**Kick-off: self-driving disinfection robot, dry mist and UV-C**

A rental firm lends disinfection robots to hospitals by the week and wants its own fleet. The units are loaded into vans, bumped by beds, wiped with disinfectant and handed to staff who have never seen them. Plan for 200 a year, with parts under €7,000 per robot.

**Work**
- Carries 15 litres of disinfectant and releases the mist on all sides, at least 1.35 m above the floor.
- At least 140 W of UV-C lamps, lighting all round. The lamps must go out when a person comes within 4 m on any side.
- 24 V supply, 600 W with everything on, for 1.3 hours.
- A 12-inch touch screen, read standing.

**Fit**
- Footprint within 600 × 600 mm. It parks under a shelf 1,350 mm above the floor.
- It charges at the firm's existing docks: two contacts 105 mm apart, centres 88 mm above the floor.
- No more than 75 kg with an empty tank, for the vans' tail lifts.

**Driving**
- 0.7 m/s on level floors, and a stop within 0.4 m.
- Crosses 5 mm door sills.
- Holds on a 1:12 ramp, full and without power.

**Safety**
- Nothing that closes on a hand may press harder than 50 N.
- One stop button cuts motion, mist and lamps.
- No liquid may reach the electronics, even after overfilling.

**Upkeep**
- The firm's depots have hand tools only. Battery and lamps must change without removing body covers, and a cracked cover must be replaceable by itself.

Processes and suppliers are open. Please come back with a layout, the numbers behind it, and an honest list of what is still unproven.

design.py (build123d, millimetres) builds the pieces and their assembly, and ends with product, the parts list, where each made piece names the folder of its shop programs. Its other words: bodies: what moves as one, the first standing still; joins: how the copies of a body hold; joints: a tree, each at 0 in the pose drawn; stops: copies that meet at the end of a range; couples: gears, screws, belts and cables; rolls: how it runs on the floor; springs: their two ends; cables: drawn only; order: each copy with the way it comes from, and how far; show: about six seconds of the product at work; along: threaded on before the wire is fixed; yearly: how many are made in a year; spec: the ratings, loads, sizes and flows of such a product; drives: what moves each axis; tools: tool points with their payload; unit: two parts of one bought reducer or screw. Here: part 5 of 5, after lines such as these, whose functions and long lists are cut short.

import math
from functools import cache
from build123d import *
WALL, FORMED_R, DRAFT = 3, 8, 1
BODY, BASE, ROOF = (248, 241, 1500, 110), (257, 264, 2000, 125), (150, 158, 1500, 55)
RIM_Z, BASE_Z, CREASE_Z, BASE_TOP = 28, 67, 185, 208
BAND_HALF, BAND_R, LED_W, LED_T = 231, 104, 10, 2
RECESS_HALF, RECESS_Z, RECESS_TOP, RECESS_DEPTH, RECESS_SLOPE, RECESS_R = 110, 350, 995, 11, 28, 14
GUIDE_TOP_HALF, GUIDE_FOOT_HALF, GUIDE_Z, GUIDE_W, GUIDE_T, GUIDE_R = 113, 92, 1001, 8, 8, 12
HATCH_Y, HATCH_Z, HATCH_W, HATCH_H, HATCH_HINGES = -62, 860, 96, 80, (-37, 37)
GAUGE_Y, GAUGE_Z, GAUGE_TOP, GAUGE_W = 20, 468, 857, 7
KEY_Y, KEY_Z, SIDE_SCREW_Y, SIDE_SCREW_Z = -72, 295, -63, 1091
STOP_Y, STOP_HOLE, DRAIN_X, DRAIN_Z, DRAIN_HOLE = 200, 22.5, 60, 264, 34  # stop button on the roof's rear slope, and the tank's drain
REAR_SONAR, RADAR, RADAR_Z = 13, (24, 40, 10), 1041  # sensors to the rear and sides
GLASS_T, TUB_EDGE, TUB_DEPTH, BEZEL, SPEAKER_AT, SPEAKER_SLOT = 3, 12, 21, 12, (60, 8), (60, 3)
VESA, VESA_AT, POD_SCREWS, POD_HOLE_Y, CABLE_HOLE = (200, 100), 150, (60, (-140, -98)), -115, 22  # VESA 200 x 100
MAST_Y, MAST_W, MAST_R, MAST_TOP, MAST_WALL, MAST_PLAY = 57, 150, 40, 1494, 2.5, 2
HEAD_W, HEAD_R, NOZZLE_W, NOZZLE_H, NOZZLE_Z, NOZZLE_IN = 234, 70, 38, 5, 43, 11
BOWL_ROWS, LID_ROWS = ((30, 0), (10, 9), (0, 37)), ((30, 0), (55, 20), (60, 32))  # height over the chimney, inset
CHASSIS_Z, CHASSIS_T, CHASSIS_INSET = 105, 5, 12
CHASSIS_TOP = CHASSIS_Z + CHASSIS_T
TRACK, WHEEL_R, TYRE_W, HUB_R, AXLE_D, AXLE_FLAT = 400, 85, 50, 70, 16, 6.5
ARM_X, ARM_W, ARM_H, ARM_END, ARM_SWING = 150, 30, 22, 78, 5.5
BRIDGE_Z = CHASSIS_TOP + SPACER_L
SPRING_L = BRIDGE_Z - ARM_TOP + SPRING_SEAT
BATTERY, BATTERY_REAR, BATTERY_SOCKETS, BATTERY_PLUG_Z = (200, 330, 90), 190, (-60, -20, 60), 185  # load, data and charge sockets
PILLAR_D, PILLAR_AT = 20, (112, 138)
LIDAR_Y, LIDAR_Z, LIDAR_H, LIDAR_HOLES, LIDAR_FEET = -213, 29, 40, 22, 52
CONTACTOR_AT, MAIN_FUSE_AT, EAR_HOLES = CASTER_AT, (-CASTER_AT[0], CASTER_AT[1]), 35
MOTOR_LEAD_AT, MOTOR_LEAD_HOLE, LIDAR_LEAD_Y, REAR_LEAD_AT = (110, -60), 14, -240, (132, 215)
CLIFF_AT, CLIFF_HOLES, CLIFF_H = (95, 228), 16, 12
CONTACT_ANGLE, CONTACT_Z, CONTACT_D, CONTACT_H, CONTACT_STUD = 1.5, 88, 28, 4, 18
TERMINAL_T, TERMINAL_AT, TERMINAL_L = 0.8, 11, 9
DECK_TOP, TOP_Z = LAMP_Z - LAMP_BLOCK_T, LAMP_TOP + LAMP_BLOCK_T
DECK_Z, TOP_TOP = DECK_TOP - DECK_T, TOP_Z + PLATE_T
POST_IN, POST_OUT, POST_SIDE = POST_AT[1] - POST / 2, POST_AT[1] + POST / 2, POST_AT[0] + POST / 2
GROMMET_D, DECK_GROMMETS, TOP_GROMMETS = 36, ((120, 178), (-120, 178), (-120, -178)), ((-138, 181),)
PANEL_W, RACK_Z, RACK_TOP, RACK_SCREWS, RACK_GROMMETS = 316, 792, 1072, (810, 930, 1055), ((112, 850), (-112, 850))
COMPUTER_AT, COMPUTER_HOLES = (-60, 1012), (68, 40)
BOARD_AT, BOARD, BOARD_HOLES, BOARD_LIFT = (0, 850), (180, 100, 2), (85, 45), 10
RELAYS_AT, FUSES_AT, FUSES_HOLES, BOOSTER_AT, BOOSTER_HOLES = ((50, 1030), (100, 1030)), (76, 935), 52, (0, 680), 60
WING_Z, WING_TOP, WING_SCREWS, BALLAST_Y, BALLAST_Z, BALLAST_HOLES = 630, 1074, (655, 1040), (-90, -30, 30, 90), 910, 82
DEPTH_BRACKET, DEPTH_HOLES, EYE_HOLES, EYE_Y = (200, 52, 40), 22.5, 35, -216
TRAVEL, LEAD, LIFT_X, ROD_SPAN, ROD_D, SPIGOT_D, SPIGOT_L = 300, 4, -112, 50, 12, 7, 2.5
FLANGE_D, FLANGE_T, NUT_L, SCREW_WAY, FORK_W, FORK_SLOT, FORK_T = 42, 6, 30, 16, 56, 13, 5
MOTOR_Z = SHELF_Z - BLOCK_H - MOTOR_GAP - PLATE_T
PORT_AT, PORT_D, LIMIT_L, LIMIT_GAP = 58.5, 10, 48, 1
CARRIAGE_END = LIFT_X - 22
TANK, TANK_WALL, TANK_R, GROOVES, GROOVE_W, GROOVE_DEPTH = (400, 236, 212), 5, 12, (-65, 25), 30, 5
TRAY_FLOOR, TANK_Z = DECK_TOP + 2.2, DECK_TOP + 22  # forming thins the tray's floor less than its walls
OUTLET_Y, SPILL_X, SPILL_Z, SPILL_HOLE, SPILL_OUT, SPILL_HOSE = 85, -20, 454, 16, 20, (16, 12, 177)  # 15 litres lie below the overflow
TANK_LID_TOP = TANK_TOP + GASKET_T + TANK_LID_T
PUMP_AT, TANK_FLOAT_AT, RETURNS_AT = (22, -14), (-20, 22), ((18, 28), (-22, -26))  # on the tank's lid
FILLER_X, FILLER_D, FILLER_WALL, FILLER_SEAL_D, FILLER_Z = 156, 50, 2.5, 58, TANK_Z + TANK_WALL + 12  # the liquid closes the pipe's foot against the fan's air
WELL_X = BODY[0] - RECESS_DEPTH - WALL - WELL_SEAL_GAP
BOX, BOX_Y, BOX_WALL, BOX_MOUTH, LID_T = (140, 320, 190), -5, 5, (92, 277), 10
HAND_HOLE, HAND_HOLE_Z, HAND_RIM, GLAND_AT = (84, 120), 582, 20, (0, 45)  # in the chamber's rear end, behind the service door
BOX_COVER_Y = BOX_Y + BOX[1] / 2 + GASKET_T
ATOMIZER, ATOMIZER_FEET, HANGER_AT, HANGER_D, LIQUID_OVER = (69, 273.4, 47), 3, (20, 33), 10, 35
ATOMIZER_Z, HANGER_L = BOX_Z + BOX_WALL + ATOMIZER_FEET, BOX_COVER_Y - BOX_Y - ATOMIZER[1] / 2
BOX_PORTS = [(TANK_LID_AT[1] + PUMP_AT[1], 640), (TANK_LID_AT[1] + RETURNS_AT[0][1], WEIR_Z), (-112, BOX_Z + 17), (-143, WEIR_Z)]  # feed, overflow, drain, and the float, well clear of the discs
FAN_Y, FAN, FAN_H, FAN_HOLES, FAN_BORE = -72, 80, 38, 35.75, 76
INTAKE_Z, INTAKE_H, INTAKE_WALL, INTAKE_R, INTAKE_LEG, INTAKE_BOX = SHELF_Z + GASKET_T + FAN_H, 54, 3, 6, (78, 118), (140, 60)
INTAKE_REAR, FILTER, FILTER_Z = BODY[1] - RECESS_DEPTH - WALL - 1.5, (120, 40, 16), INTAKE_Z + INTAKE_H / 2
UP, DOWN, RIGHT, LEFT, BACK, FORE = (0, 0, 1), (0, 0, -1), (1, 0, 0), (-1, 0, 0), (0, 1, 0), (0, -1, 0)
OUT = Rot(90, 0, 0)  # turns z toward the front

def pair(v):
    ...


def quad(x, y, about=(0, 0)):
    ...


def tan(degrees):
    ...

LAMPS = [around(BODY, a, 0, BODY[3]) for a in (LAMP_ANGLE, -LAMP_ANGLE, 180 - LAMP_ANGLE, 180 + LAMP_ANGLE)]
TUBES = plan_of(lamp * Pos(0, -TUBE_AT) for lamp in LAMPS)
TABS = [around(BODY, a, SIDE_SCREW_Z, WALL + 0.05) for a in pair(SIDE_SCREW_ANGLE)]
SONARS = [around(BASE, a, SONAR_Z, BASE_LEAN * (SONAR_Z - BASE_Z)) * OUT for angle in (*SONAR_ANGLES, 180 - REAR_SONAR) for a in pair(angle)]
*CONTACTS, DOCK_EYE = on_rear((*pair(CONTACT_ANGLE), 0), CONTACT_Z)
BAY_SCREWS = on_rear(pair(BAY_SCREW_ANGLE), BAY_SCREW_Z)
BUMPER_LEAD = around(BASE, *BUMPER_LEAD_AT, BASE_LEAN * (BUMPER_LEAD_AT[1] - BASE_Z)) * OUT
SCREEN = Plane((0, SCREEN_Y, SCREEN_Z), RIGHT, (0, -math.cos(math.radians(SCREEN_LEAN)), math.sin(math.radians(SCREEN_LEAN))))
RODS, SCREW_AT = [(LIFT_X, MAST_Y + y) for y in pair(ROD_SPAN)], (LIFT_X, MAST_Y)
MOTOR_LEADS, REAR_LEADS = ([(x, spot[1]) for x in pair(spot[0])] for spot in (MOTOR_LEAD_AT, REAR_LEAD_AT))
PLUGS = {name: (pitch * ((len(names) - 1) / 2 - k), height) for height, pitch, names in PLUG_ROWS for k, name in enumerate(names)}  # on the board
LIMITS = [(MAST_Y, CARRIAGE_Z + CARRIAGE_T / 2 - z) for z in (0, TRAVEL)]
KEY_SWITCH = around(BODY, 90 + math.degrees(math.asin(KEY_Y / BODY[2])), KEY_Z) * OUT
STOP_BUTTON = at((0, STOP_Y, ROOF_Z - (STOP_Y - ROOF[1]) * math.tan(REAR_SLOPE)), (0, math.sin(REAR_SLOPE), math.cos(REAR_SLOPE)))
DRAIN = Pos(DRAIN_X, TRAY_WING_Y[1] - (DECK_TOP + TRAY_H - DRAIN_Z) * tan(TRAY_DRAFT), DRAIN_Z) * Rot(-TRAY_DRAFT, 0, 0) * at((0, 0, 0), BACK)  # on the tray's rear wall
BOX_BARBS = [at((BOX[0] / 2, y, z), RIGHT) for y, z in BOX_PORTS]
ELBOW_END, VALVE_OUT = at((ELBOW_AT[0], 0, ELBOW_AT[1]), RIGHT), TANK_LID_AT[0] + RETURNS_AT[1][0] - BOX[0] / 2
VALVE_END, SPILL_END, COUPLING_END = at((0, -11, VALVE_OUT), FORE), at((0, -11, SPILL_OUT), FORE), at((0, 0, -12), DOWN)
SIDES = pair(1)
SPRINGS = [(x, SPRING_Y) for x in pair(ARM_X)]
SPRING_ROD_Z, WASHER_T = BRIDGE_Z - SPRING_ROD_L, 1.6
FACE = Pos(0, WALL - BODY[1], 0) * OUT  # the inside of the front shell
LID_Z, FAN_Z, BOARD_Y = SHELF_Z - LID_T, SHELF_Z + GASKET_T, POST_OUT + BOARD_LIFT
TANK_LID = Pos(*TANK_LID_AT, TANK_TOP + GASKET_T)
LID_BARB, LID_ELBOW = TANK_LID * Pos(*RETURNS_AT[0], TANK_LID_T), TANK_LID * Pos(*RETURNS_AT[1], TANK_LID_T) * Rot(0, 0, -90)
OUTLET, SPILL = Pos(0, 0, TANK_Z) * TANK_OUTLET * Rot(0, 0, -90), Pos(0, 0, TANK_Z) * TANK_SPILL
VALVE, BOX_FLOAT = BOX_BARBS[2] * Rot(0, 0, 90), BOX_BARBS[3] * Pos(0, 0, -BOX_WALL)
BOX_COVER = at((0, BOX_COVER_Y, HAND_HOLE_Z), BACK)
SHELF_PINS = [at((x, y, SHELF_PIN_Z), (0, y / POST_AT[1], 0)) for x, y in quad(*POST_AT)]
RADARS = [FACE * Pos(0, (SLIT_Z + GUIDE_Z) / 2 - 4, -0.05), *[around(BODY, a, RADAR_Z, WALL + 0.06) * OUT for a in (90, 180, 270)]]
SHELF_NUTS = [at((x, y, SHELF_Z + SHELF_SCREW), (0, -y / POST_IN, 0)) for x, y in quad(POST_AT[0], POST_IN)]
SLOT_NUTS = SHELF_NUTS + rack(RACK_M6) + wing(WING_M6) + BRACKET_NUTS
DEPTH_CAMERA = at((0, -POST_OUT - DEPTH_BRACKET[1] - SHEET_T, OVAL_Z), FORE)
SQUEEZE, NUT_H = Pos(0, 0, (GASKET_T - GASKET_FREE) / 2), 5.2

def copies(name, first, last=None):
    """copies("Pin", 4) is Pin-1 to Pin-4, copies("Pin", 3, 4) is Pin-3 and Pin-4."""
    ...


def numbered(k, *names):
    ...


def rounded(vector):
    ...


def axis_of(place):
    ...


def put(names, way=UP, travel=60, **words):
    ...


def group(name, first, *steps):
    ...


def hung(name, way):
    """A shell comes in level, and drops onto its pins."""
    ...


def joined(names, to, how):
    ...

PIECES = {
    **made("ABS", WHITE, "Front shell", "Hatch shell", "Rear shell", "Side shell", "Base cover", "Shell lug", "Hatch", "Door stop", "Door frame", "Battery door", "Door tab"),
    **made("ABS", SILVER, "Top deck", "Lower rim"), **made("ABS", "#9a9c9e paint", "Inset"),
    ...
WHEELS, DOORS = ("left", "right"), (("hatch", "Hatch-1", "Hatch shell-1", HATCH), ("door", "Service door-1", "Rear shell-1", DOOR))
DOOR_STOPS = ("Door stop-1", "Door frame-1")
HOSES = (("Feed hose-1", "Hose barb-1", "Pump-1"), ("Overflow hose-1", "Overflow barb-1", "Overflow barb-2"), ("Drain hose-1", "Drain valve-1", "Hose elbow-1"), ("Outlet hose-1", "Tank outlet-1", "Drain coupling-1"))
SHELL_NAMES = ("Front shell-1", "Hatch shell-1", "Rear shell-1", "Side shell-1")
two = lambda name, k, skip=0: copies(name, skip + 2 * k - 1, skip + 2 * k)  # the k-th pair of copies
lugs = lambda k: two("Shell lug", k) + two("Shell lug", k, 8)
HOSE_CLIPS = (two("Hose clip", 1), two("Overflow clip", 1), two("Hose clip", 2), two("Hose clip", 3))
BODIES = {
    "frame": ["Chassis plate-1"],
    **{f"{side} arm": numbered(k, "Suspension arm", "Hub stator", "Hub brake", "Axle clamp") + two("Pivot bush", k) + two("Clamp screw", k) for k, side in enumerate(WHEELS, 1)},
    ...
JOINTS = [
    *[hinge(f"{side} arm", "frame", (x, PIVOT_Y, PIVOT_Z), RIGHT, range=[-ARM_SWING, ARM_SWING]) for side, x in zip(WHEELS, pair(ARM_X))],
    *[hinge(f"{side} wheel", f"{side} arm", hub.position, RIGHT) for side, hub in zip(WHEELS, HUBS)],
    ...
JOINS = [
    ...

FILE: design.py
    # Polypropylene and polyethylene are each welded to themselves: barbs, elbows and collar by spinning, the rest by hot air
    *joined(["Overflow barb-2", "Hose elbow-1"], "Tank lid-1", "weld"), *joined(numbered(1, "Hose barb", "Overflow barb"), "Mist chamber-1", "weld"), *joined(numbered(1, "Tank outlet", "Spill valve"), "Tank-1", "weld"),
    *joined(numbered(1, "Filler well", "Filler plate"), "Filler pipe-1", "weld"), *joined(copies("Tank cradle", 3) + ["Tray drain-1"], "Drip tray-1", "weld"),
    *joined(numbered(1, "Baffle", "Fixed duct"), "Chamber lid-1", "weld"), ["Duct collar-1", "Fixed duct-1", "weld"], ["Duct seal-1", "Duct collar-1", "press"],
    *joined(copies("Bearing outer ring", 2), "Bearing block-1", "press"), *joined(copies("Bearing inner ring", 2), "Lead screw-1", "press"),  # push fits, held by the deck and the lock nut
    *[j for (name, *barbs), clips in zip(HOSES, HOSE_CLIPS) for j in joined(barbs, name, "press") + joined(clips, name, "clamp")],
    ["Spill valve-1", "Spill hose-1", "press"], ["Spill clip-1", "Spill hose-1", "clamp"], *joined(copies("Chassis grommet", 5), "Chassis plate-1", "press"),
    *[j for k in (1, 2) for j in joined(numbered(k, "Lift buffer") + numbered(k + 2, "Lift buffer"), f"Guide rod-{k}", "press")], ["Nut buffer-1", "Lead nut-1", "glue"],
    *[j for k in range(1, 5) for j in ([*numbered(k, "Lamp socket", "Lamp block"), "glue"], [*numbered(k, "Lamp base", "Lamp socket"), "press"])],
    *[j for k, shell in enumerate(SHELL_NAMES, 1) for j in joined([*lugs(k), f"Person sensor-{k}"], shell, "glue")],
    *joined(numbered(1, "Light guide", "Slit window", "Oval bezel"), "Front shell-1", "glue"), *joined(numbered(1, "Guide LEDs", "Inset"), "Light guide-1", "glue"),
    ["Camera window-1", "Inset-1", "glue"], ["Camera pane-1", "Camera window-1", "glue"], ["Oval window-1", "Oval bezel-1", "glue"],
    *joined(numbered(1, "Level window", "Level bar", "Well gasket"), "Hatch shell-1", "glue"),
    *[j for k, (_, leaf, shell, _) in enumerate(DOORS, 1) for j in joined(two("Hinge leaf", k) + [DOOR_STOPS[k - 1]], shell, "glue") + joined(two("Hinge neck", k), leaf, "glue")],
    ["Riser duct-1", "Head bowl-1", "weld"],
]


def wheel_steps(k, out):
    """A drive wheel on its arm, built aside and hung under the chassis, then its spring."""
    bushes, cheeks, clips = (two(name, k) for name in ("Pivot bush", "Pivot cheek", "E-clip"))
    return [group(f"wheel unit {k}", f"Suspension arm-{k}", put(bushes[0], RIGHT, 20), put(bushes[1], LEFT, 20), put(numbered(k, "Hub stator", "Hub brake", "Hub rotor", "Tyre"), out, 80),
                  put(f"Axle clamp-{k}"), put(two("Clamp screw", k)), put(f"Pivot pin-{k}", RIGHT, 80), put(cheeks[0], RIGHT, 30), put(cheeks[1], LEFT, 30), put(clips, DOWN, 20)),
            put(f"@wheel unit {k}", DOWN, 120), put(copies("Cheek screw", 4 * k - 3, 4 * k)), put(f"Suspension spring-{k}", UP, 130),
            group(f"bridge {k}", f"Spring rod-{k}", put(f"Arm buffer-{k}", DOWN, 80), put(f"Spring bridge-{k}"), put(f"Spring rod screw-{k}")),
            put(f"@bridge {k}", UP, 170), put(two("Bridge screw", k, 4)), put(f"Arm buffer-{k + 2}", DOWN), put(f"Buffer washer-{k}", DOWN), put(f"Buffer screw-{k}", DOWN)]


def door_steps(k, leaf, out):
    """The hinges are bonded inside the shell, and the door with its lock goes onto them."""
    inward = -Vector(out)
    return [put(DOOR_STOPS[k - 1], inward), *[put(numbered(n, "Hinge leaf", "Hinge neck"), inward) for n in (2 * k - 1, 2 * k)], put(leaf, out),
            put(numbered(k, "Lock barrel", "Lock plug"), out), put(f"Barrel nut-{k}", inward), put(f"Lock cam-{k}", inward), put(f"Cam screw-{k}", inward)]


def padded(strap, pad, travel):
    return [group(strap.lower(), strap, put(pad, DOWN, 250)), put("@" + strap.lower(), UP, travel)]


def hose_steps(k):
    """A hose is bent into place with its two clips on it, and pushed onto its barbs."""
    return [{"put": [HOSES[k - 1][0]], "in_place": "threaded"}, {"put": HOSE_CLIPS[k - 1], "along": HOSES[k - 1][0]}]


def each(name, places, first=1, sign=1, travel=60):
    """Copies that go in along their own axes."""
    return [put(f"{name}-{k}", Vector(axis_of(place)) * sign, travel) for k, place in enumerate(places, first)]


BASE_ORDER = [
    {"put": ["Chassis plate-1"]}, put(copies("Chassis grommet", 5)), put(copies("Base pillar", 4)), put(copies("Pillar screw", 4), DOWN), put(copies("Spacer", 4)), put(copies("Bridge screw", 4), DOWN),
    *wheel_steps(1, RIGHT), *wheel_steps(2, LEFT),
    *[put(numbered(k, "Caster plate", "Caster fork", "Caster wheel"), DOWN) for k in range(1, 5)], put(copies("Caster screw", 16), DOWN, 20),
    *padded("Battery strap-1", "Strap pad-1", 140),
    *[step for k in (1, 2) for step in (group(f"bracket {k}", f"Battery bracket-{k}", put(f"Clinch nut M5-{k}", FORE)), put(f"@bracket {k}"))], put(copies("Battery screw", 6)),
    put(copies("Cliff sensor", 4), DOWN), put(copies("Cliff screw", 8), DOWN),
    group("lidar", "Lidar bracket-1", put("Lidar-1", DOWN), put(copies("Lidar screw", 4))), put("@lidar", DOWN), put(copies("Lidar bracket screw", 2), DOWN),
    put(numbered(1, "Servo driver", "Contactor", "Main fuse")), put(copies("Chassis screw", 8)), put(copies("Cover spacer", 4)), put(copies("Spacer", 5, 8), DOWN),
    group("base cover", "Base cover-1", *each("Door tab", BAY_SCREWS, sign=-1), *each("Tab insert", BAY_SCREWS), *each("Sonar", SONARS, sign=-1), put(copies("Light band", 2)), put(copies("Band LEDs", 2)), put("Front bumper-1", FORE)), put("@base cover", UP, 200), put(copies("Cover screw", 5, 8)),
    *each("Dock receiver", [DOCK_EYE], sign=-1, travel=20), *each("Charge contact", CONTACTS),
    *[step for name, first in (("Contact washer", 1), ("Contact nut", 1), ("Ring terminal", 1), ("Contact nut", 3)) for step in each(name, CONTACTS, first, -1, 30)],
    group("rim", "Lower rim-1", put("Lidar bezel-1", DOWN), put("Lidar window-1", FORE)), put("@rim", DOWN, 90), put(copies("Cover screw", 4), DOWN),
]
TANK_ORDER = group(
    "tank", "Tank-1", put(copies("Insert M4", 6)), put("Filler seal-1"), put("Tank outlet-1", DOWN), put("Spill valve-1", BACK), put("Tank gasket-1"),
    group("tank lid", "Tank lid-1", put(["Overflow barb-2", "Hose elbow-1"]), put(copies("Bulkhead seal", 2), DOWN), put(numbered(1, "Pump", "Tank level sender"), DOWN), put(copies("Bulkhead nut", 2))),
    put("@tank lid", UP, 230), put(copies("Lid screw", 6)),
    group("outlet hose", "Outlet hose-1", put("Hose clip-5", FORE), put("Hose clip-6", axis_of(DRAIN))), put("@outlet hose", BACK),
    group("spill hose", "Spill hose-1", put("Spill clip-1")), put("@spill hose", DOWN))
MIST_ORDER = group(
    "mist unit", "Mist chamber-1", put(numbered(1, "Hose barb", "Overflow barb"), RIGHT), put(copies("Insert M4", 7, 18)), put(copies("Insert M4", 23, 30), BACK),
    put("Bulkhead seal-4", RIGHT), put("Drain valve-1", RIGHT), {"put": ["Bulkhead nut-4"], "path": [[-40, 0, 0], [0, 0, 220]]},
    group("float", "Chamber level switch-1", put("Bulkhead seal-3", RIGHT)), {"put": ["@float"], "path": [[-50, 0, 0], [0, 40, 0], [0, 0, 140]]}, put("Bulkhead nut-3", RIGHT), put("Chamber gasket-1"),
    group("chamber lid", "Chamber lid-1", put("Fixed duct-1"), put("Duct collar-1"), put("Duct seal-1"), put("Baffle-1", DOWN), put(copies("Insert M4", 19, 22))),
    put("@chamber lid", UP, 120), put(copies("Lid screw", 7, 10)))
LIFT_ORDER = group(
    "lift", "Lift deck-1",
    group("bearing block", "Bearing block-1", *[put(numbered(k, "Bearing inner ring", "Bearing outer ring")) for k in (1, 2)]), put("@bearing block", DOWN),
    put(copies("Lift drive screw", 4)),
    put(numbered(1, "Lead screw", "Lead nut")), put("Lock nut-1", DOWN), put("Coupling-1", DOWN), put(copies("Hex spacer", 4), DOWN),
    group("lift motor", "Motor plate-1", put(numbered(1, "Lift motor", "Lift motor shaft"), DOWN), put(copies("Motor screw", 4))), put("@lift motor", DOWN),
    put(copies("Lift drive screw", 5, 8), DOWN), put(copies("Set screw", 2), RIGHT), put(copies("Guide rod", 2)), put(copies("Guide rod screw", 2), DOWN), put(copies("Lift buffer", 2), UP, 400),
    MIST_ORDER, put("@mist unit", DOWN, 500), put(copies("Chamber screw", 8)), put("Fan gasket-1"), put(numbered(1, "Fan frame", "Fan impeller")), put(copies("Fan screw", 4)),
    {"put": ["Nut fork-1"], "path": [[0, 0, -NUT_L], [-100, 0, 0]]}, put(copies("Fork screw", 4), DOWN), put("Nut buffer-1", UP, 60),
    group("carriage", "Carriage-1", put(copies("Ball bushing", 2), DOWN), put(copies("Flange screw", 8), DOWN)), put("@carriage", UP, 180), put(copies("Lift buffer", 3, 4)))
TOWER_ORDER = group(
    "tower", "Lower deck-1", put(copies("Shell pin", 8), DOWN), put(copies("Deck grommet", 3)), put(copies("Post", 4)), put(copies("Post screw", 4), DOWN),
    *[put([f"Slot nut-{k}" for k, p in enumerate(SLOT_NUTS, 1) if round(p.position.Z) == z], UP, TOP_Z - z + 20) for z in sorted({round(p.position.Z) for p in SLOT_NUTS})],
    group("tray", "Drip tray-1", put("Tray drain-1", DOWN), put(copies("Tank cradle", 3))), put("@tray", UP, 1000), put(copies("Tray nut", 4)), TANK_ORDER, put("@tank", UP, 850),
    put("Drain washer-1"), put("Bulkhead nut-5"), group("coupling", "Drain coupling-1", put("Bulkhead seal-5", -Vector(axis_of(DRAIN)))), put("@coupling", axis_of(DRAIN)),
    *padded("Tank strap-1", "Tank pad-1", 850), *padded("Tank strap-2", "Tank pad-2", 850), put(copies("Strap screw", 4)),
    *each("Shelf pin", SHELF_PINS), LIFT_ORDER, put("@lift", UP, 620), *each("Slot screw", SHELF_NUTS, travel=20), *hose_steps(1), *hose_steps(2), *hose_steps(3),
    group("filler", "Filler pipe-1", group("filler plate", "Filler plate-1", put(copies("Filler insert", 4), DOWN)), put("@filler plate", UP, 100), put("Filler well-1")),
    put("@filler", UP, 820),
    group("intake", "Air intake-1", put(copies("Insert M4", 31, 32), DOWN), put(copies("Intake spacer", 2), DOWN), put("Intake filter-1", BACK)), put("@intake", UP, 480),
    {"put": copies("Filler screw", 2) + copies("Intake screw", 2), "path": [[0, 0, -20], [0, -300, 0]]}, put(copies("Filler screw", 3, 4), DOWN), put("Cover gasket-1", BACK),
    group("atomizer", "Atomizer-1", put(copies("Atomizer hanger", 2), BACK), put("Chamber cover-1", BACK), put(copies("Hanger washer", 2) + ["Gland-1"], BACK), put(copies("Hanger screw", 2), BACK)),
    {"put": ["@atomizer"], "path": [[0, 13, 0], [0, 0, 25], [0, 320, 0]]}, put(copies("Lid screw", 11, 18), BACK),
    group("electronics", "Electronics panel-1", put(copies("Clinch nut M4", 8) + copies("Board standoff", 4), FORE), put(copies("Panel grommet", 2), BACK),
          put(numbered(1, "Computer", "Control board", "Fuse block") + copies("Relay", 2), BACK), put(copies("Panel screw", 8) + copies("Board screw", 4), BACK)),
    put("@electronics", BACK), put(copies("Slot screw", 5, 10), BACK),
    group("ballasts", "Ballast panel-1", put(copies("Clinch nut M4", 9, 18), RIGHT), put(copies("Ballast", 4) + ["Boost converter-1"], LEFT), put(copies("Panel screw", 9, 18), LEFT),
          put(copies("Limit switch", 2), LEFT), put(copies("Limit switch nut", 2), RIGHT), put(copies("Limit switch nut", 3, 4), LEFT)),
    put("@ballasts", LEFT), put(copies("Slot screw", 11, 14), LEFT),
    group("depth camera", "Camera bracket-1", put("Depth camera-1", FORE), put(copies("Depth camera screw", 2), BACK)), put("@depth camera", FORE), put(copies("Slot screw", 15, 16), FORE),
    *[step for k, lamp in enumerate(LAMPS, 1) for out in [Vector(axis_of(lamp * OUT))] for step in (
        group(f"lamp {k}", f"Reflector-{k}", put([f"Lamp block-{n}" for n in (k, k + 4)], out), put([f"Reflector screw-{n}" for n in (k, k + 4)], -out), put(f"Lamp socket-{k}", DOWN)),
        put(f"@lamp {k}", out, 100))],
    put(copies("Lower lamp screw", 8), DOWN),
    group("top plate", "Top plate-1", put(copies("Clinch nut M5", 3, 10), DOWN), *each("Clinch nut M4", [tab * OUT for tab in TABS], 19, -1, 20),
          put(numbered(1, "Screw bush", "Top grommet", "Camera") + copies("Spacer", 9, 12)), put(copies("Camera screw", 2) + copies("Ring spacer screw", 4), DOWN)),
    put("@top plate", UP, 130), put(copies("Post screw", 5, 8) + copies("Guide rod screw", 3, 4) + copies("Upper lamp screw", 8)))
SKIN_ORDER = [
    put("Access cover-1", FORE, 100), put(copies("Access screw", 2)),
    put("Chimney-1", UP, 130), put(copies("Chimney screw", 4), DOWN), put("Guide ring-1", UP, 360), put("Wiper-1", UP, 360), put(copies("Wiper spacer", 4)),
    *[put(numbered(k, "Lamp base", "UV tube", "Lamp cap"), UP, 860) for k in range(1, 5)],
    group("front", "Front shell-1", put(lugs(1), BACK), put(numbered(1, "Slit window", "Oval bezel"), FORE), put(numbered(1, "Light guide", "Oval window"), FORE), put("Inset-1", FORE),
          put("Camera window-1", FORE), put("Camera pane-1", FORE), put(numbered(1, "Guide LEDs", "Person sensor"), BACK)),
    group("hatch side", "Hatch shell-1", put(lugs(2), LEFT), put("Level window-1", RIGHT), put(numbered(1, "Level bar", "Well gasket") + ["Person sensor-2"], LEFT), *each("Key switch", [KEY_SWITCH]), *each("Barrel nut", [KEY_SWITCH], 3, -1),
          *door_steps(1, "Hatch-1", RIGHT)),
    group("rear", "Rear shell-1", put([*lugs(3), "Person sensor-3"], FORE), *door_steps(2, "Service door-1", BACK)),
    group("side", "Side shell-1", put([*lugs(4), "Person sensor-4"], RIGHT)),
    hung("front", FORE), hung("hatch side", RIGHT), hung("rear", BACK), hung("side", LEFT), put(copies("Lug screw", 8)), *each("Side screw", [tab * OUT for tab in TABS]),
    group("roof", "Top deck-1", *each("Stop button", [STOP_BUTTON]), *each("Stop button nut", [STOP_BUTTON], sign=-1),
          group("screen", "Screen housing-1", put(copies("Housing insert", 4), DOWN), put(numbered(1, "Display bezel", "Display"), SCREEN.z_dir), put(copies("Display screw", 4), -SCREEN.z_dir)),
          put("@screen"), put(copies("Housing screw", 4), DOWN)),
    put("@roof", UP, 420), put(copies("Deck screw", 4)),
    group("bowl", "Head bowl-1", put("Riser duct-1", DOWN)), put("@bowl", UP, 390), put(copies("Bowl washer", 4)), put(copies("Bowl screw", 4)),
    group("head lid", "Head lid-1", put(copies("Insert M3", 4) + ["Head seal-1"], DOWN)), put("@head lid"), put(copies("Head screw", 4), DOWN),
    put("Battery-1", BACK, 420), put(copies("Ear screw", 2), BACK, 90), put("Battery door-1", BACK), *each("Battery door screw", BAY_SCREWS),
]


# ---- The harness
# Each cable holds all the cores of its unit and runs straight from corner to corner; its plugs, ties and service loops are left out
BEND, PLUG_Y, LOOM_Y, GAP_Y = 3.5, POST_OUT + 16, POST_OUT + 30, (POST_IN + POST_OUT) / 2
TERMINAL_Z, TRUNK_Z, LEAD_Z, UNDER_Z, WING_X = CHASSIS_TOP + 20, BASE_TOP + 5, DECK_Z - 16, CHASSIS_Z - 7, -POST_SIDE - 16
POWER_WAY, LAMP_WAYS = (DECK_GROMMETS[0][0] + 7, PLUG_Y), quad(4, 5, DECK_GROMMETS[2])
SIGNAL_WAYS = [(DECK_GROMMETS[1][0] + 7 * column, DECK_GROMMETS[1][1] + 7 * row) for column in (-1, 0, 1) for row in (-1, 0, 1)]
COMPUTER_Z, SOCKET_Y = COMPUTER_AT[1] - 63, BATTERY_REAR + 11


def cable(d, *corners, finish="black rubber", starts_on="frame"):
    points = [Vector(p) for p in corners]
    ways = [(b - a).normalized() for a, b in zip(points, points[1:])]
    through = [[starts_on, rounded(points[0]), rounded(ways[0])]]
    for p, a, b in zip(points[1:], ways, ways[1:]):
        reach = BEND * d * tan(a.get_angle(b) / 2)
        through += [["frame", rounded(p - a * reach), rounded(a)], ["frame", rounded(p + b * reach), rounded(b)]]
    return {"d": d, "finish": finish, "through": [*through, ["frame", rounded(points[-1]), rounded(ways[-1])]]}


def power(d, *corners):
    return cable(d, *corners, finish="#b0281e rubber")


def plug(name, y=LOOM_Y):
    """Out of a plug of the control board."""
    x, z = BOARD_AT[0] - PLUGS[name][0], BOARD_AT[1] + PLUGS[name][1]
    return (x, BOARD_Y + BOARD[2], z), (x, y, z)


def port(x, drop=18):
    """Down out of the computer's row of sockets."""
    return [(COMPUTER_AT[0] + x, PLUG_Y, z) for z in (COMPUTER_Z, COMPUTER_Z - drop)]


def down_to_base(name, way, z):
    """From a plug's own depth across to the signal loom, and down through the lower deck."""
    x, y = SIGNAL_WAYS[way]
    out = LOOM_Y + 3 + 2.5 * list(PLUGS).index(name)
    return *plug(name, out), (x, out, RACK_Z + 2 * way), (x, y, RACK_Z - 90), (x, y, z)


def inward(column, row, to_y, from_y=LOOM_Y):
    """Through the electronics panel's grommet at +x."""
    x, z = RACK_GROMMETS[0][0] + 7 * column, RACK_GROMMETS[0][1] + 7 * row
    return (x, from_y, z), (x, to_y, z)


def round_post(side, z):
    """Between a rear post and its lamp."""
    return (side * (POST_SIDE - 5), PLUG_Y, z), (side * -WING_X, POST_OUT - 1, z)


def to_wet_side(name, column, row, z):
    """In through the grommet, and down between the air intake and the rear post."""
    x, y = INTAKE_LEG[1] + 5 + 4 * (column + 1), GAP_Y + 5 * row
    return *plug(name, LOOM_Y - 3 * column), *inward(column, row, y, LOOM_Y - 3 * column), (x, y, RACK_Z + 10), (x, y, z)


def up_to_roof(dx, dy, z):
    x, y = TOP_GROMMETS[0][0] + dx, TOP_GROMMETS[0][1] + dy
    return (x, y, z), (x, y, TOP_TOP + 24)


def behind(place, up, *depths):
    return [(place * Pos(0, up, -depth)).position for depth in depths]


def ballast_plug(k, end, *runs):
    return [(WING_X, BALLAST_Y[k] - 13, BALLAST_Z + end * (85 + run)) for run in runs]


SONAR_CHAIN = sorted(SONARS[:6], key=lambda p: -p.position.X)
DRIVER_X, (FUSE_X, FUSE_Y), (LOAD_X, DATA_X, CHARGE_X), (CLIFF_X, CLIFF_Y) = 69, MAIN_FUSE_AT, BATTERY_SOCKETS, CLIFF_AT
# Rails
#   Battery 25.6 V, 40 Ah, 50 A fuse: charged at 10 A from the two rear contacts, which its protection board keeps dead until docked.
#     It reports charge, current and temperature on plug "battery" (RS-485); its three plugs, behind the battery door, isolate it.
#   Logic 24 V, 7.5 A fuse, through the key switch: control board, computer (1 A), display (0.5 A), lights (0.3 A), coils (0.4 A). The board measures it.
#   5 V, 2 A from the board's converter: controller, sonars, person, cliff and dock sensors, level bar, lift encoder. Lidar and cameras are fed by USB.
#   Drive 24 V, behind the contactor: servo driver (2 x 15 A peak, brakes 2 x 0.5 A) and the fuse block. Stop button and front bumper lie in the contactor's coil
#     circuit, so each cuts wheels, lift, lamps, pump, fan and atomizer while the computer stays on; the button's second channel is read by the board.
#   Fuse block: lamp relay 10 A, four ballasts; mist relay 15 A, converter to 48 V 5.7 A, atomizer; board 5 A, lift, pump, valve and fan.
# Drives and inputs
#   Hub motors, with Hall sensors, encoders and brakes: servo driver, one cable each through the axle, RS-485 to the board. Without the drive rail the brakes close.
#     Speed is raised at 0.5 m/s2 and cut at 1.2 m/s2, and a wheel that is held back stops the robot. It runs 0.8 m/s on dry floors (0.3 m to stop), 0.3 m/s while spraying
#     and downhill, 0.2 m/s while a person sensor reports anyone (downhill 0.1 m/s), and 0.1 m/s backward.
#   Lift motor and encoder: the board's H-bridge, plug "lift", limited to 1 A (300 N), which can only push up; under a head that is held back, the encoder stops the nut at the end of its travel.
#     The head rises at 5 mm/s. Screw and gear head together hold it without power. Limit switches: "lower limit", "upper limit"; they sense the carriage without touching.
#   Fan, pump, drain valve, lights, relay and contactor coils: the board's low-side switches, each on the plug of its name.
#   Four person sensors, one to each side, have an input each; any of them, or a broken lead, drops the lamp relay.
#   The level bar follows the tank's sender, also while it is filled, and the screen's loudspeakers call "full".
#   Level sender and switch, eight sonars, four cliff sensors, dock receiver, stop button: the board's inputs. Lidar, both cameras and the display: the computer.
CABLES = [
    # Battery, fuse, contactor and what they feed
    power(9, (LOAD_X - 12, SOCKET_Y, BATTERY_PLUG_Z), (-118, SOCKET_Y, BATTERY_PLUG_Z), (FUSE_X, FUSE_Y, BATTERY_PLUG_Z), (FUSE_X, FUSE_Y, CHASSIS_TOP + 38)),
    power(9, *[(s * (FUSE_X - 25), FUSE_Y - 10, z) for s, z in ((1, TERMINAL_Z), (1, LEAD_Z), (-1, LEAD_Z), (-1, TERMINAL_Z))]),
    power(8, (*CONTACTOR_AT, CHASSIS_TOP + 56), (*CONTACTOR_AT, TRUNK_Z + 2), (DRIVER_X, -202, TRUNK_Z + 2), (DRIVER_X, -202, TERMINAL_Z)),
    power(9, (CONTACTOR_AT[0] - 25, PLUG_Y, TERMINAL_Z), (CONTACTOR_AT[0] - 25, PLUG_Y, 175), (*POWER_WAY, TRUNK_Z), (*POWER_WAY, FUSES_AT[1] + 12)),
    *[power(4, *behind(contact, TERMINAL_AT, WALL + WASHER_T + NUT_H + TERMINAL_L, 56 + 3 * s), (REAR_LEADS[0][0], REAR_LEADS[0][1] + 2.5 * s, UNDER_Z - 12),
            (REAR_LEADS[0][0], REAR_LEADS[0][1] + 2.5 * s, BATTERY_PLUG_Z + 3 * s), (100, SOCKET_Y, BATTERY_PLUG_Z + 3 * s), (CHARGE_X + 12, SOCKET_Y, BATTERY_PLUG_Z + 3 * s))
      for contact, s in zip(CONTACTS, (-1, 1))],
    power(5, *down_to_base("supply", 0, 175), (FUSE_X + 25, FUSE_Y, 150), (FUSE_X + 25, FUSE_Y, TERMINAL_Z)),
    cable(3, *down_to_base("contactor", 7, TRUNK_Z), (110, FUSE_Y - 4, TRUNK_Z), (CONTACTOR_AT[0] - 25, FUSE_Y - 10, 165), (CONTACTOR_AT[0] - 25, FUSE_Y - 10, TERMINAL_Z)),
    cable(3, *down_to_base("battery", 8, TRUNK_Z + 4), (DATA_X, SOCKET_Y, TRUNK_Z + 4), (DATA_X, SOCKET_Y, BATTERY_PLUG_Z + 8)),
    cable(3, *behind(BUMPER_LEAD, 0, 0, 30), (196, -120, 196), (196, CONTACTOR_AT[1] + 2, 196), (CONTACTOR_AT[0] + 25, CONTACTOR_AT[1] + 2, TERMINAL_Z)),
    power(4, *plug("key"), (140, LOOM_Y, RACK_Z), *round_post(1, RACK_Z - 10), (222, 100, 700), (222, KEY_Y + 1, 600), (222, KEY_Y + 1, KEY_Z + 8)),
    cable(4, *plug("stop", 212), (-110, 212, 915), *up_to_roof(-6, 6, 940), (-60, STOP_Y - 36, TOP_TOP + 6), *behind(STOP_BUTTON, 0, 64, 40)),
    # Wheels
    *[cable(6, (s * (ARM_X - ARM_W / 2 - 2), 0, WHEEL_R), (x, 0, WHEEL_R - 4), (x, y, WHEEL_R - 8), (x, y, LEAD_Z), (s * DRIVER_X, -174, LEAD_Z), (s * DRIVER_X, -174, TERMINAL_Z), starts_on=f"{side} arm")
      for s, side, (x, y) in zip(SIDES, WHEELS, MOTOR_LEADS)],
    cable(4, *down_to_base("bus", 3, TRUNK_Z), (-DRIVER_X, 150, TRUNK_Z), (-DRIVER_X, -202, TRUNK_Z), (-DRIVER_X, -202, TERMINAL_Z)),
    # Sensors and lights of the base
    cable(4, *port(-45, 30), (SIGNAL_WAYS[6][0], LOOM_Y + 6, 890), (-128, LOOM_Y + 6, 830), (*SIGNAL_WAYS[6], RACK_Z - 90), (*SIGNAL_WAYS[6], TRUNK_Z + 5), (-60, 160, TRUNK_Z + 5),
          (2, LIDAR_LEAD_Y + 40, TRUNK_Z), (2, LIDAR_LEAD_Y, 180), (2, LIDAR_LEAD_Y, LIDAR_Z + LIDAR_H + 5), (2, LIDAR_Y - 4, LIDAR_Z + LIDAR_H + 5)),
    cable(3, *down_to_base("sonar", 1, 196), *behind(SONARS[7], 6, 34, 16)),
    cable(3, *behind(SONARS[7], -6, 16, 30), (-130, 212, TRUNK_Z - 16), (-90, 212, TRUNK_Z + 8), (90, 212, TRUNK_Z + 8), (142, 212, TRUNK_Z - 16), *behind(SONARS[6], 6, 30, 16)),
    cable(3, *behind(SONARS[6], -6, 16, 30), (205, 170, 190), (205, -100, 190), *behind(SONAR_CHAIN[0], -6, 40, 16)),
    *[cable(3, *behind(a, 6, 16, 30), *behind(b, -6, 30, 16)) for a, b in zip(SONAR_CHAIN, SONAR_CHAIN[1:])],
    cable(3, *down_to_base("dock", 5, 205), (REAR_LEADS[1][0] + 2, REAR_LEADS[1][1], 165), (REAR_LEADS[1][0] + 2, REAR_LEADS[1][1], CONTACT_Z - 2), *behind(DOCK_EYE, 0, 48, 16)),
    cable(3, *down_to_base("cliff", 2, 205), (REAR_LEADS[1][0] - 2, REAR_LEADS[1][1], 165), (REAR_LEADS[1][0] - 2, REAR_LEADS[1][1], CONTACT_Z), (-CLIFF_X - 6, CLIFF_Y - 28, UNDER_Z), (-CLIFF_X - 6, CLIFF_Y - 8, UNDER_Z)),
    *[cable(3, (x, CLIFF_Y - 8, UNDER_Z), (x, 8 - CLIFF_Y, UNDER_Z)) for x in pair(CLIFF_X)],
    cable(3, *[(s * (CLIFF_X - 6), y - CLIFF_Y, UNDER_Z) for s, y in ((-1, 8), (-1, 55), (1, 55), (1, 8))]),
    cable(3, *down_to_base("band light", 4, BASE_TOP + 13), (SIGNAL_WAYS[4][0], BAND_HALF - WALL - LED_T, BASE_TOP + 13)),
    cable(3, *[(BAND_HALF - WALL - LED_T - x, y, BASE_TOP + 13) for x, y in ((0, 20), (14, 20), (14, -20), (0, -20))]),
    # Relays, converter and atomizer
    *[power(5, (x - 4, PLUG_Y, FUSES_AT[1] + 38), (x - 4, PLUG_Y, z - 25)) for x, z in RELAYS_AT],
    *[cable(3, *plug(name, 198), (x + 7, 198, z - 55), (x + 7, PLUG_Y, z - 42), (x + 7, PLUG_Y, z - 25)) for name, (x, z) in zip(("mist relay", "lamp relay"), RELAYS_AT)],
    power(4, *plug("drive rail", 206), *[(FUSES_AT[0], y, FUSES_AT[1] + up) for y, up in ((206, 64), (PLUG_Y - 1, 64), (PLUG_Y - 1, 38))]),
    power(5, *[(RELAYS_AT[0][0] - 19, y, RELAYS_AT[0][1]) for y in (POST_OUT + 22, 212)], (0, 212, 935), (-130, 212, 935), *round_post(-1, 915), (WING_X, 130, 915),
          (WING_X, 130, BOOSTER_AT[1] + 22), (WING_X + 3, BOOSTER_AT[0] + 61, BOOSTER_AT[1] + 22)),
    power(5.5, (WING_X + 3, 0, BOOSTER_AT[1] - 45), (WING_X + 3, 0, 605), *round_post(-1, 605)[::-1], (-120, 209, HAND_HOLE_Z + GLAND_AT[1]), *behind(BOX_COVER, GLAND_AT[1], -52, 37),
          (0, BOX_COVER_Y - 37, ATOMIZER_Z + ATOMIZER[2])),
    # Ballasts and lamps
    power(5, *[(RELAYS_AT[1][0] - 19, y, RELAYS_AT[1][1]) for y in (POST_OUT + 22, 218)], (0, 218, 995), (-130, 212, 995), *round_post(-1, BALLAST_Z + 110),
          *[Vector(p) + Vector(2, 0, 0) for p in ballast_plug(3, 1, 25, 0)]),
    *[power(4, *[Vector(p) - Vector(3, 0, 0) * (-1) ** k for p in ballast_plug(k, 1, 0, 16) + ballast_plug(k + 1, 1, 16, 0)]) for k in range(3)],
    *[cable(4, *ballast_plug(k, -1, 0, 20 + 6 * k), *[(x, -y, z) for x, y, z in round_post(-1, BALLAST_Z - 105 - 6 * k)[::-1]], (*LAMP_WAYS[way], 700), (*LAMP_WAYS[way], LEAD_Z), *via, (x, y, LEAD_Z), (x, y, DECK_TOP),
            finish="white rubber")
      for k, (way, via, (x, y)) in enumerate(zip((3, 1, 0, 2), ([], [(0, -212, LEAD_Z)], [(180, -150, LEAD_Z), (205, 100, LEAD_Z)], [(-205, -100, LEAD_Z), (-205, 100, LEAD_Z)]), (TUBES[1], TUBES[0], TUBES[2], TUBES[3])))],
    # Lift
    cable(5, *plug("lift", LOOM_Y + 3), *[(RACK_GROMMETS[1][0], y, RACK_GROMMETS[1][1]) for y in (LOOM_Y + 3, GAP_Y - 5)], (RACK_GROMMETS[1][0], GAP_Y - 5, 495), (*SCREW_AT, 495), (*SCREW_AT, MOTOR_Z - 112)),
    *[cable(3, *plug(name, out), (-130, out, by), *round_post(-1, by), (-200, 130, z), (-200, y, z), (CARRIAGE_END - LIMIT_GAP - LIMIT_L, y, z))
      for name, out, by, (y, z) in zip(("upper limit", "lower limit"), (204, 200), (900, 880), LIMITS)],
    # Mist unit
    cable(3, *plug("fan", LOOM_Y + 6), *inward(1, -1, 120, LOOM_Y + 6), (140, 80, RACK_Z), (140, 10, FAN_Z + 22), (100, FAN_Y + 25, FAN_Z + 22), (FAN / 2, FAN_Y + 25, FAN_Z + 22)),
    cable(3, *to_wet_side("chamber level", -1, -1, 670), (110, BOX_PORTS[3][0] + 40, 670), *behind(BOX_FLOAT, 0, -40, -20)),

    cable(3, *to_wet_side("valve", -1, 0, 550), (110, 0, 550), (BOX[0] / 2 + VALVE_OUT, BOX_PORTS[2][0] - 28, 550), (BOX[0] / 2 + VALVE_OUT, BOX_PORTS[2][0] - 28, BOX_PORTS[2][1] + 11.5)),
    cable(3, *to_wet_side("tank level", 0, -1, TANK_LID_TOP + 29), *behind(TANK_LID * Pos(*TANK_FLOAT_AT), 0, -37, -20)),
    cable(3, *to_wet_side("pump", 0, 0, TANK_LID_TOP + 19), *[(TANK_LID * Pos(*PUMP_AT) * Pos(-x, 0, 16.5)).position for x in (24, 6)]),
    cable(3, *plug("level bar", LOOM_Y + 10), (135, LOOM_Y + 10, 805), *round_post(1, 800), (-WING_X, GAUGE_Y, 800), (BODY[0] - RECESS_DEPTH - WALL - 5, GAUGE_Y, 800)),
    # Computer, face and screen
    power(4, *plug("computer", 198), *port(30, 20)[::-1]), cable(3, *plug("serial", 192), *port(45)[::-1]),
    cable(3, *plug("guide light"), *inward(-1, 1, -190), (60, -190, GUIDE_Z + 4), *behind(FACE * Pos(60, 0), GUIDE_Z + 4, GUIDE_T + LED_T - WALL)),
    cable(3, *plug("person", LOOM_Y - 4), *inward(0, 1, -200, LOOM_Y - 4), *behind(RADARS[0], 0, 38, RADAR[2])),
    cable(3, *plug("person", LOOM_Y + 12), (135, LOOM_Y + 12, 900), *round_post(1, 905), *behind(RADARS[1], 0, 50, RADAR[2])),
    cable(3, *plug("person", 208), *behind(RADARS[2] * Pos(-8, 0), 0, 24, RADAR[2])),
    cable(3, *plug("person", 212), (-60, 212, 905), (-130, 208, 905), *round_post(-1, 895), (-215, 120, 900), *behind(RADARS[3], 0, 28, RADAR[2])),
    cable(4, *port(20, 30), (0, LOOM_Y + 16, 900), (119, LOOM_Y + 16, 890), *inward(1, 1, -190, LOOM_Y + 16), (0, -190, 600), *behind(DEPTH_CAMERA, 0, 24, 0)),
    cable(4, *port(-28, 34), *up_to_roof(-6, -6, COMPUTER_Z - 34), (-135, 120, TOP_TOP + 24), (-135, -170, TOP_TOP + 9), (0, -170, TOP_TOP + 9), (0, EYE_Y + 13, TOP_TOP + 9)),
    cable(6, *port(-12, 24), *up_to_roof(4, 0, COMPUTER_Z - 24), (-120, 130, 1105), (-120, POD_HOLE_Y, 1105), (0, POD_HOLE_Y, 1105), *behind(SCREEN.location, VESA_AT - 20, TUB_DEPTH + 30, TUB_DEPTH - WALL)),
]

product = {
    "name": "Dry-mist and UV-C disinfection robot", "yearly": 200, "pieces": PIECES, "bodies": BODIES, "joins": JOINS, "joints": JOINTS,
    "stops": [*[{"joint": f"{side} arm", "at": end, "between": [f"Suspension arm-{k}", f"Arm buffer-{n}"]} for k, side in enumerate(WHEELS, 1) for end, n in ((ARM_SWING, k), (-ARM_SWING, k + 2))],
              {"joint": "lift", "at": 0, "between": ["Carriage-1", "Lift buffer-3"]}, {"joint": "lift", "at": -TRAVEL, "between": ["Ball bushing-1", "Lift buffer-1"]},
              {"joint": "head", "at": 0, "between": ["Carriage-1", "Nut buffer-1"]}, {"joint": "head", "at": TRAVEL, "between": ["Carriage-1", "Lift buffer-3"]},
              *[stop for k, (name, leaf, *_) in enumerate(DOORS, 1) for stop in ({"joint": name, "at": 0, "between": [leaf, DOOR_STOPS[k - 1]]},
                                                                                 {"joint": name, "at": 90, "between": numbered(2 * k, "Hinge neck", "Hinge leaf")})]],
    "couples": [{"follows": "lift screw", "drive": "lift", "ratio": -360 / LEAD, "between": ["Lead screw-1", "Lead nut-1"], "unit": True}],  # the 14:1 gear head is inside the bought motor
    "springs": [{"copy": f"Suspension spring-{k}", "from": ["frame", [x, y, BRIDGE_Z]], "to": [f"{side} arm", [x, y, BRIDGE_Z - SPRING_L]]} for k, (side, (x, y)) in enumerate(zip(WHEELS, SPRINGS), 1)],
    "rolls": {"along": FORE, "wheels": [[f"{side} wheel", f"Tyre-{k}"] for k, side in enumerate(WHEELS, 1)] + [[f"caster {k}", f"Caster wheel-{k}"] for k in range(1, 5)]},
    "drives": [*[{"joint": f"{side} wheel", "by": numbered(k, "Hub stator", "Hub rotor"), "rated": 5, "peak": 12, "speed": 540, "brake": True} for k, side in enumerate(WHEELS, 1)],
               {"joint": "lift", "by": ["Lift motor-1", "Lift motor shaft-1"], "rated": 200, "peak": 300, "speed": 20},
               {"joint": "fan", "by": ["Fan frame-1", "Fan impeller-1"], "rated": 0.012, "peak": 0.02, "speed": 36000}],
    "tools": [{"on": "Tank-1", "at": [0, 0, TANK_Z + TANK[2] / 2], "payload_kg": 15},
              {"on": "Head lid-1", "at": [0, MAST_Y, MAST_TOP + NOZZLE_Z], "payload_kg": 0}],
    "cables": CABLES,
    "order": [*BASE_ORDER, TOWER_ORDER, put("@tower", UP, 160), *[{"put": [f"Pillar screw-{k}"], "path": [[0, 0, 25], [0, y, 0]]} for k, (_, y) in enumerate(quad(*PILLAR_AT), 5)], *SKIN_ORDER],
    "show": [{"move": {"lift": -TRAVEL}, "seconds": 1.5}, {"move": {"roll": 600}, "seconds": 1.5}, {"move": {"lift": 0}, "seconds": 1.5}, {"light": True, "seconds": 0.3},
             {"move": {"roll": 900, "fan": 2880}, "seconds": 1.7, "steady": True}],
    "spec": {"grams": 64000, "size": [2 * BASE[0], None, MAST_TOP + LID_ROWS[-1][0]], "volts": 24, "watts": 600, "run_hours": 1.3,  # the dry mass is an estimate
             "flows": [{"of": "air", "bar": 0.003, "in": [0, INTAKE_REAR - FILTER[2] - 10, FILTER_Z], "out": [0, MAST_Y - HEAD_W / 2 + NOZZLE_IN, MAST_TOP + NOZZLE_Z - 2], "bore": 4},
                       {"of": "water", "bar": 0.05, "in": [WELL_X - 30, HATCH_Y, HATCH_Z + 20], "out": [FILLER_X, HATCH_Y, FILLER_Z + 5], "bore": 30},
                       {"of": "water", "bar": 0.01, "in": rounded(SPILL.position), "out": rounded((SPILL * SPILL_END * Pos(0, 0, SPILL_HOSE[2])).position), "bore": 10},
                       {"of": "water", "bar": 0.02, "in": rounded(BOX_BARBS[1].position), "out": rounded(LID_BARB.position), "bore": 10}]},
}
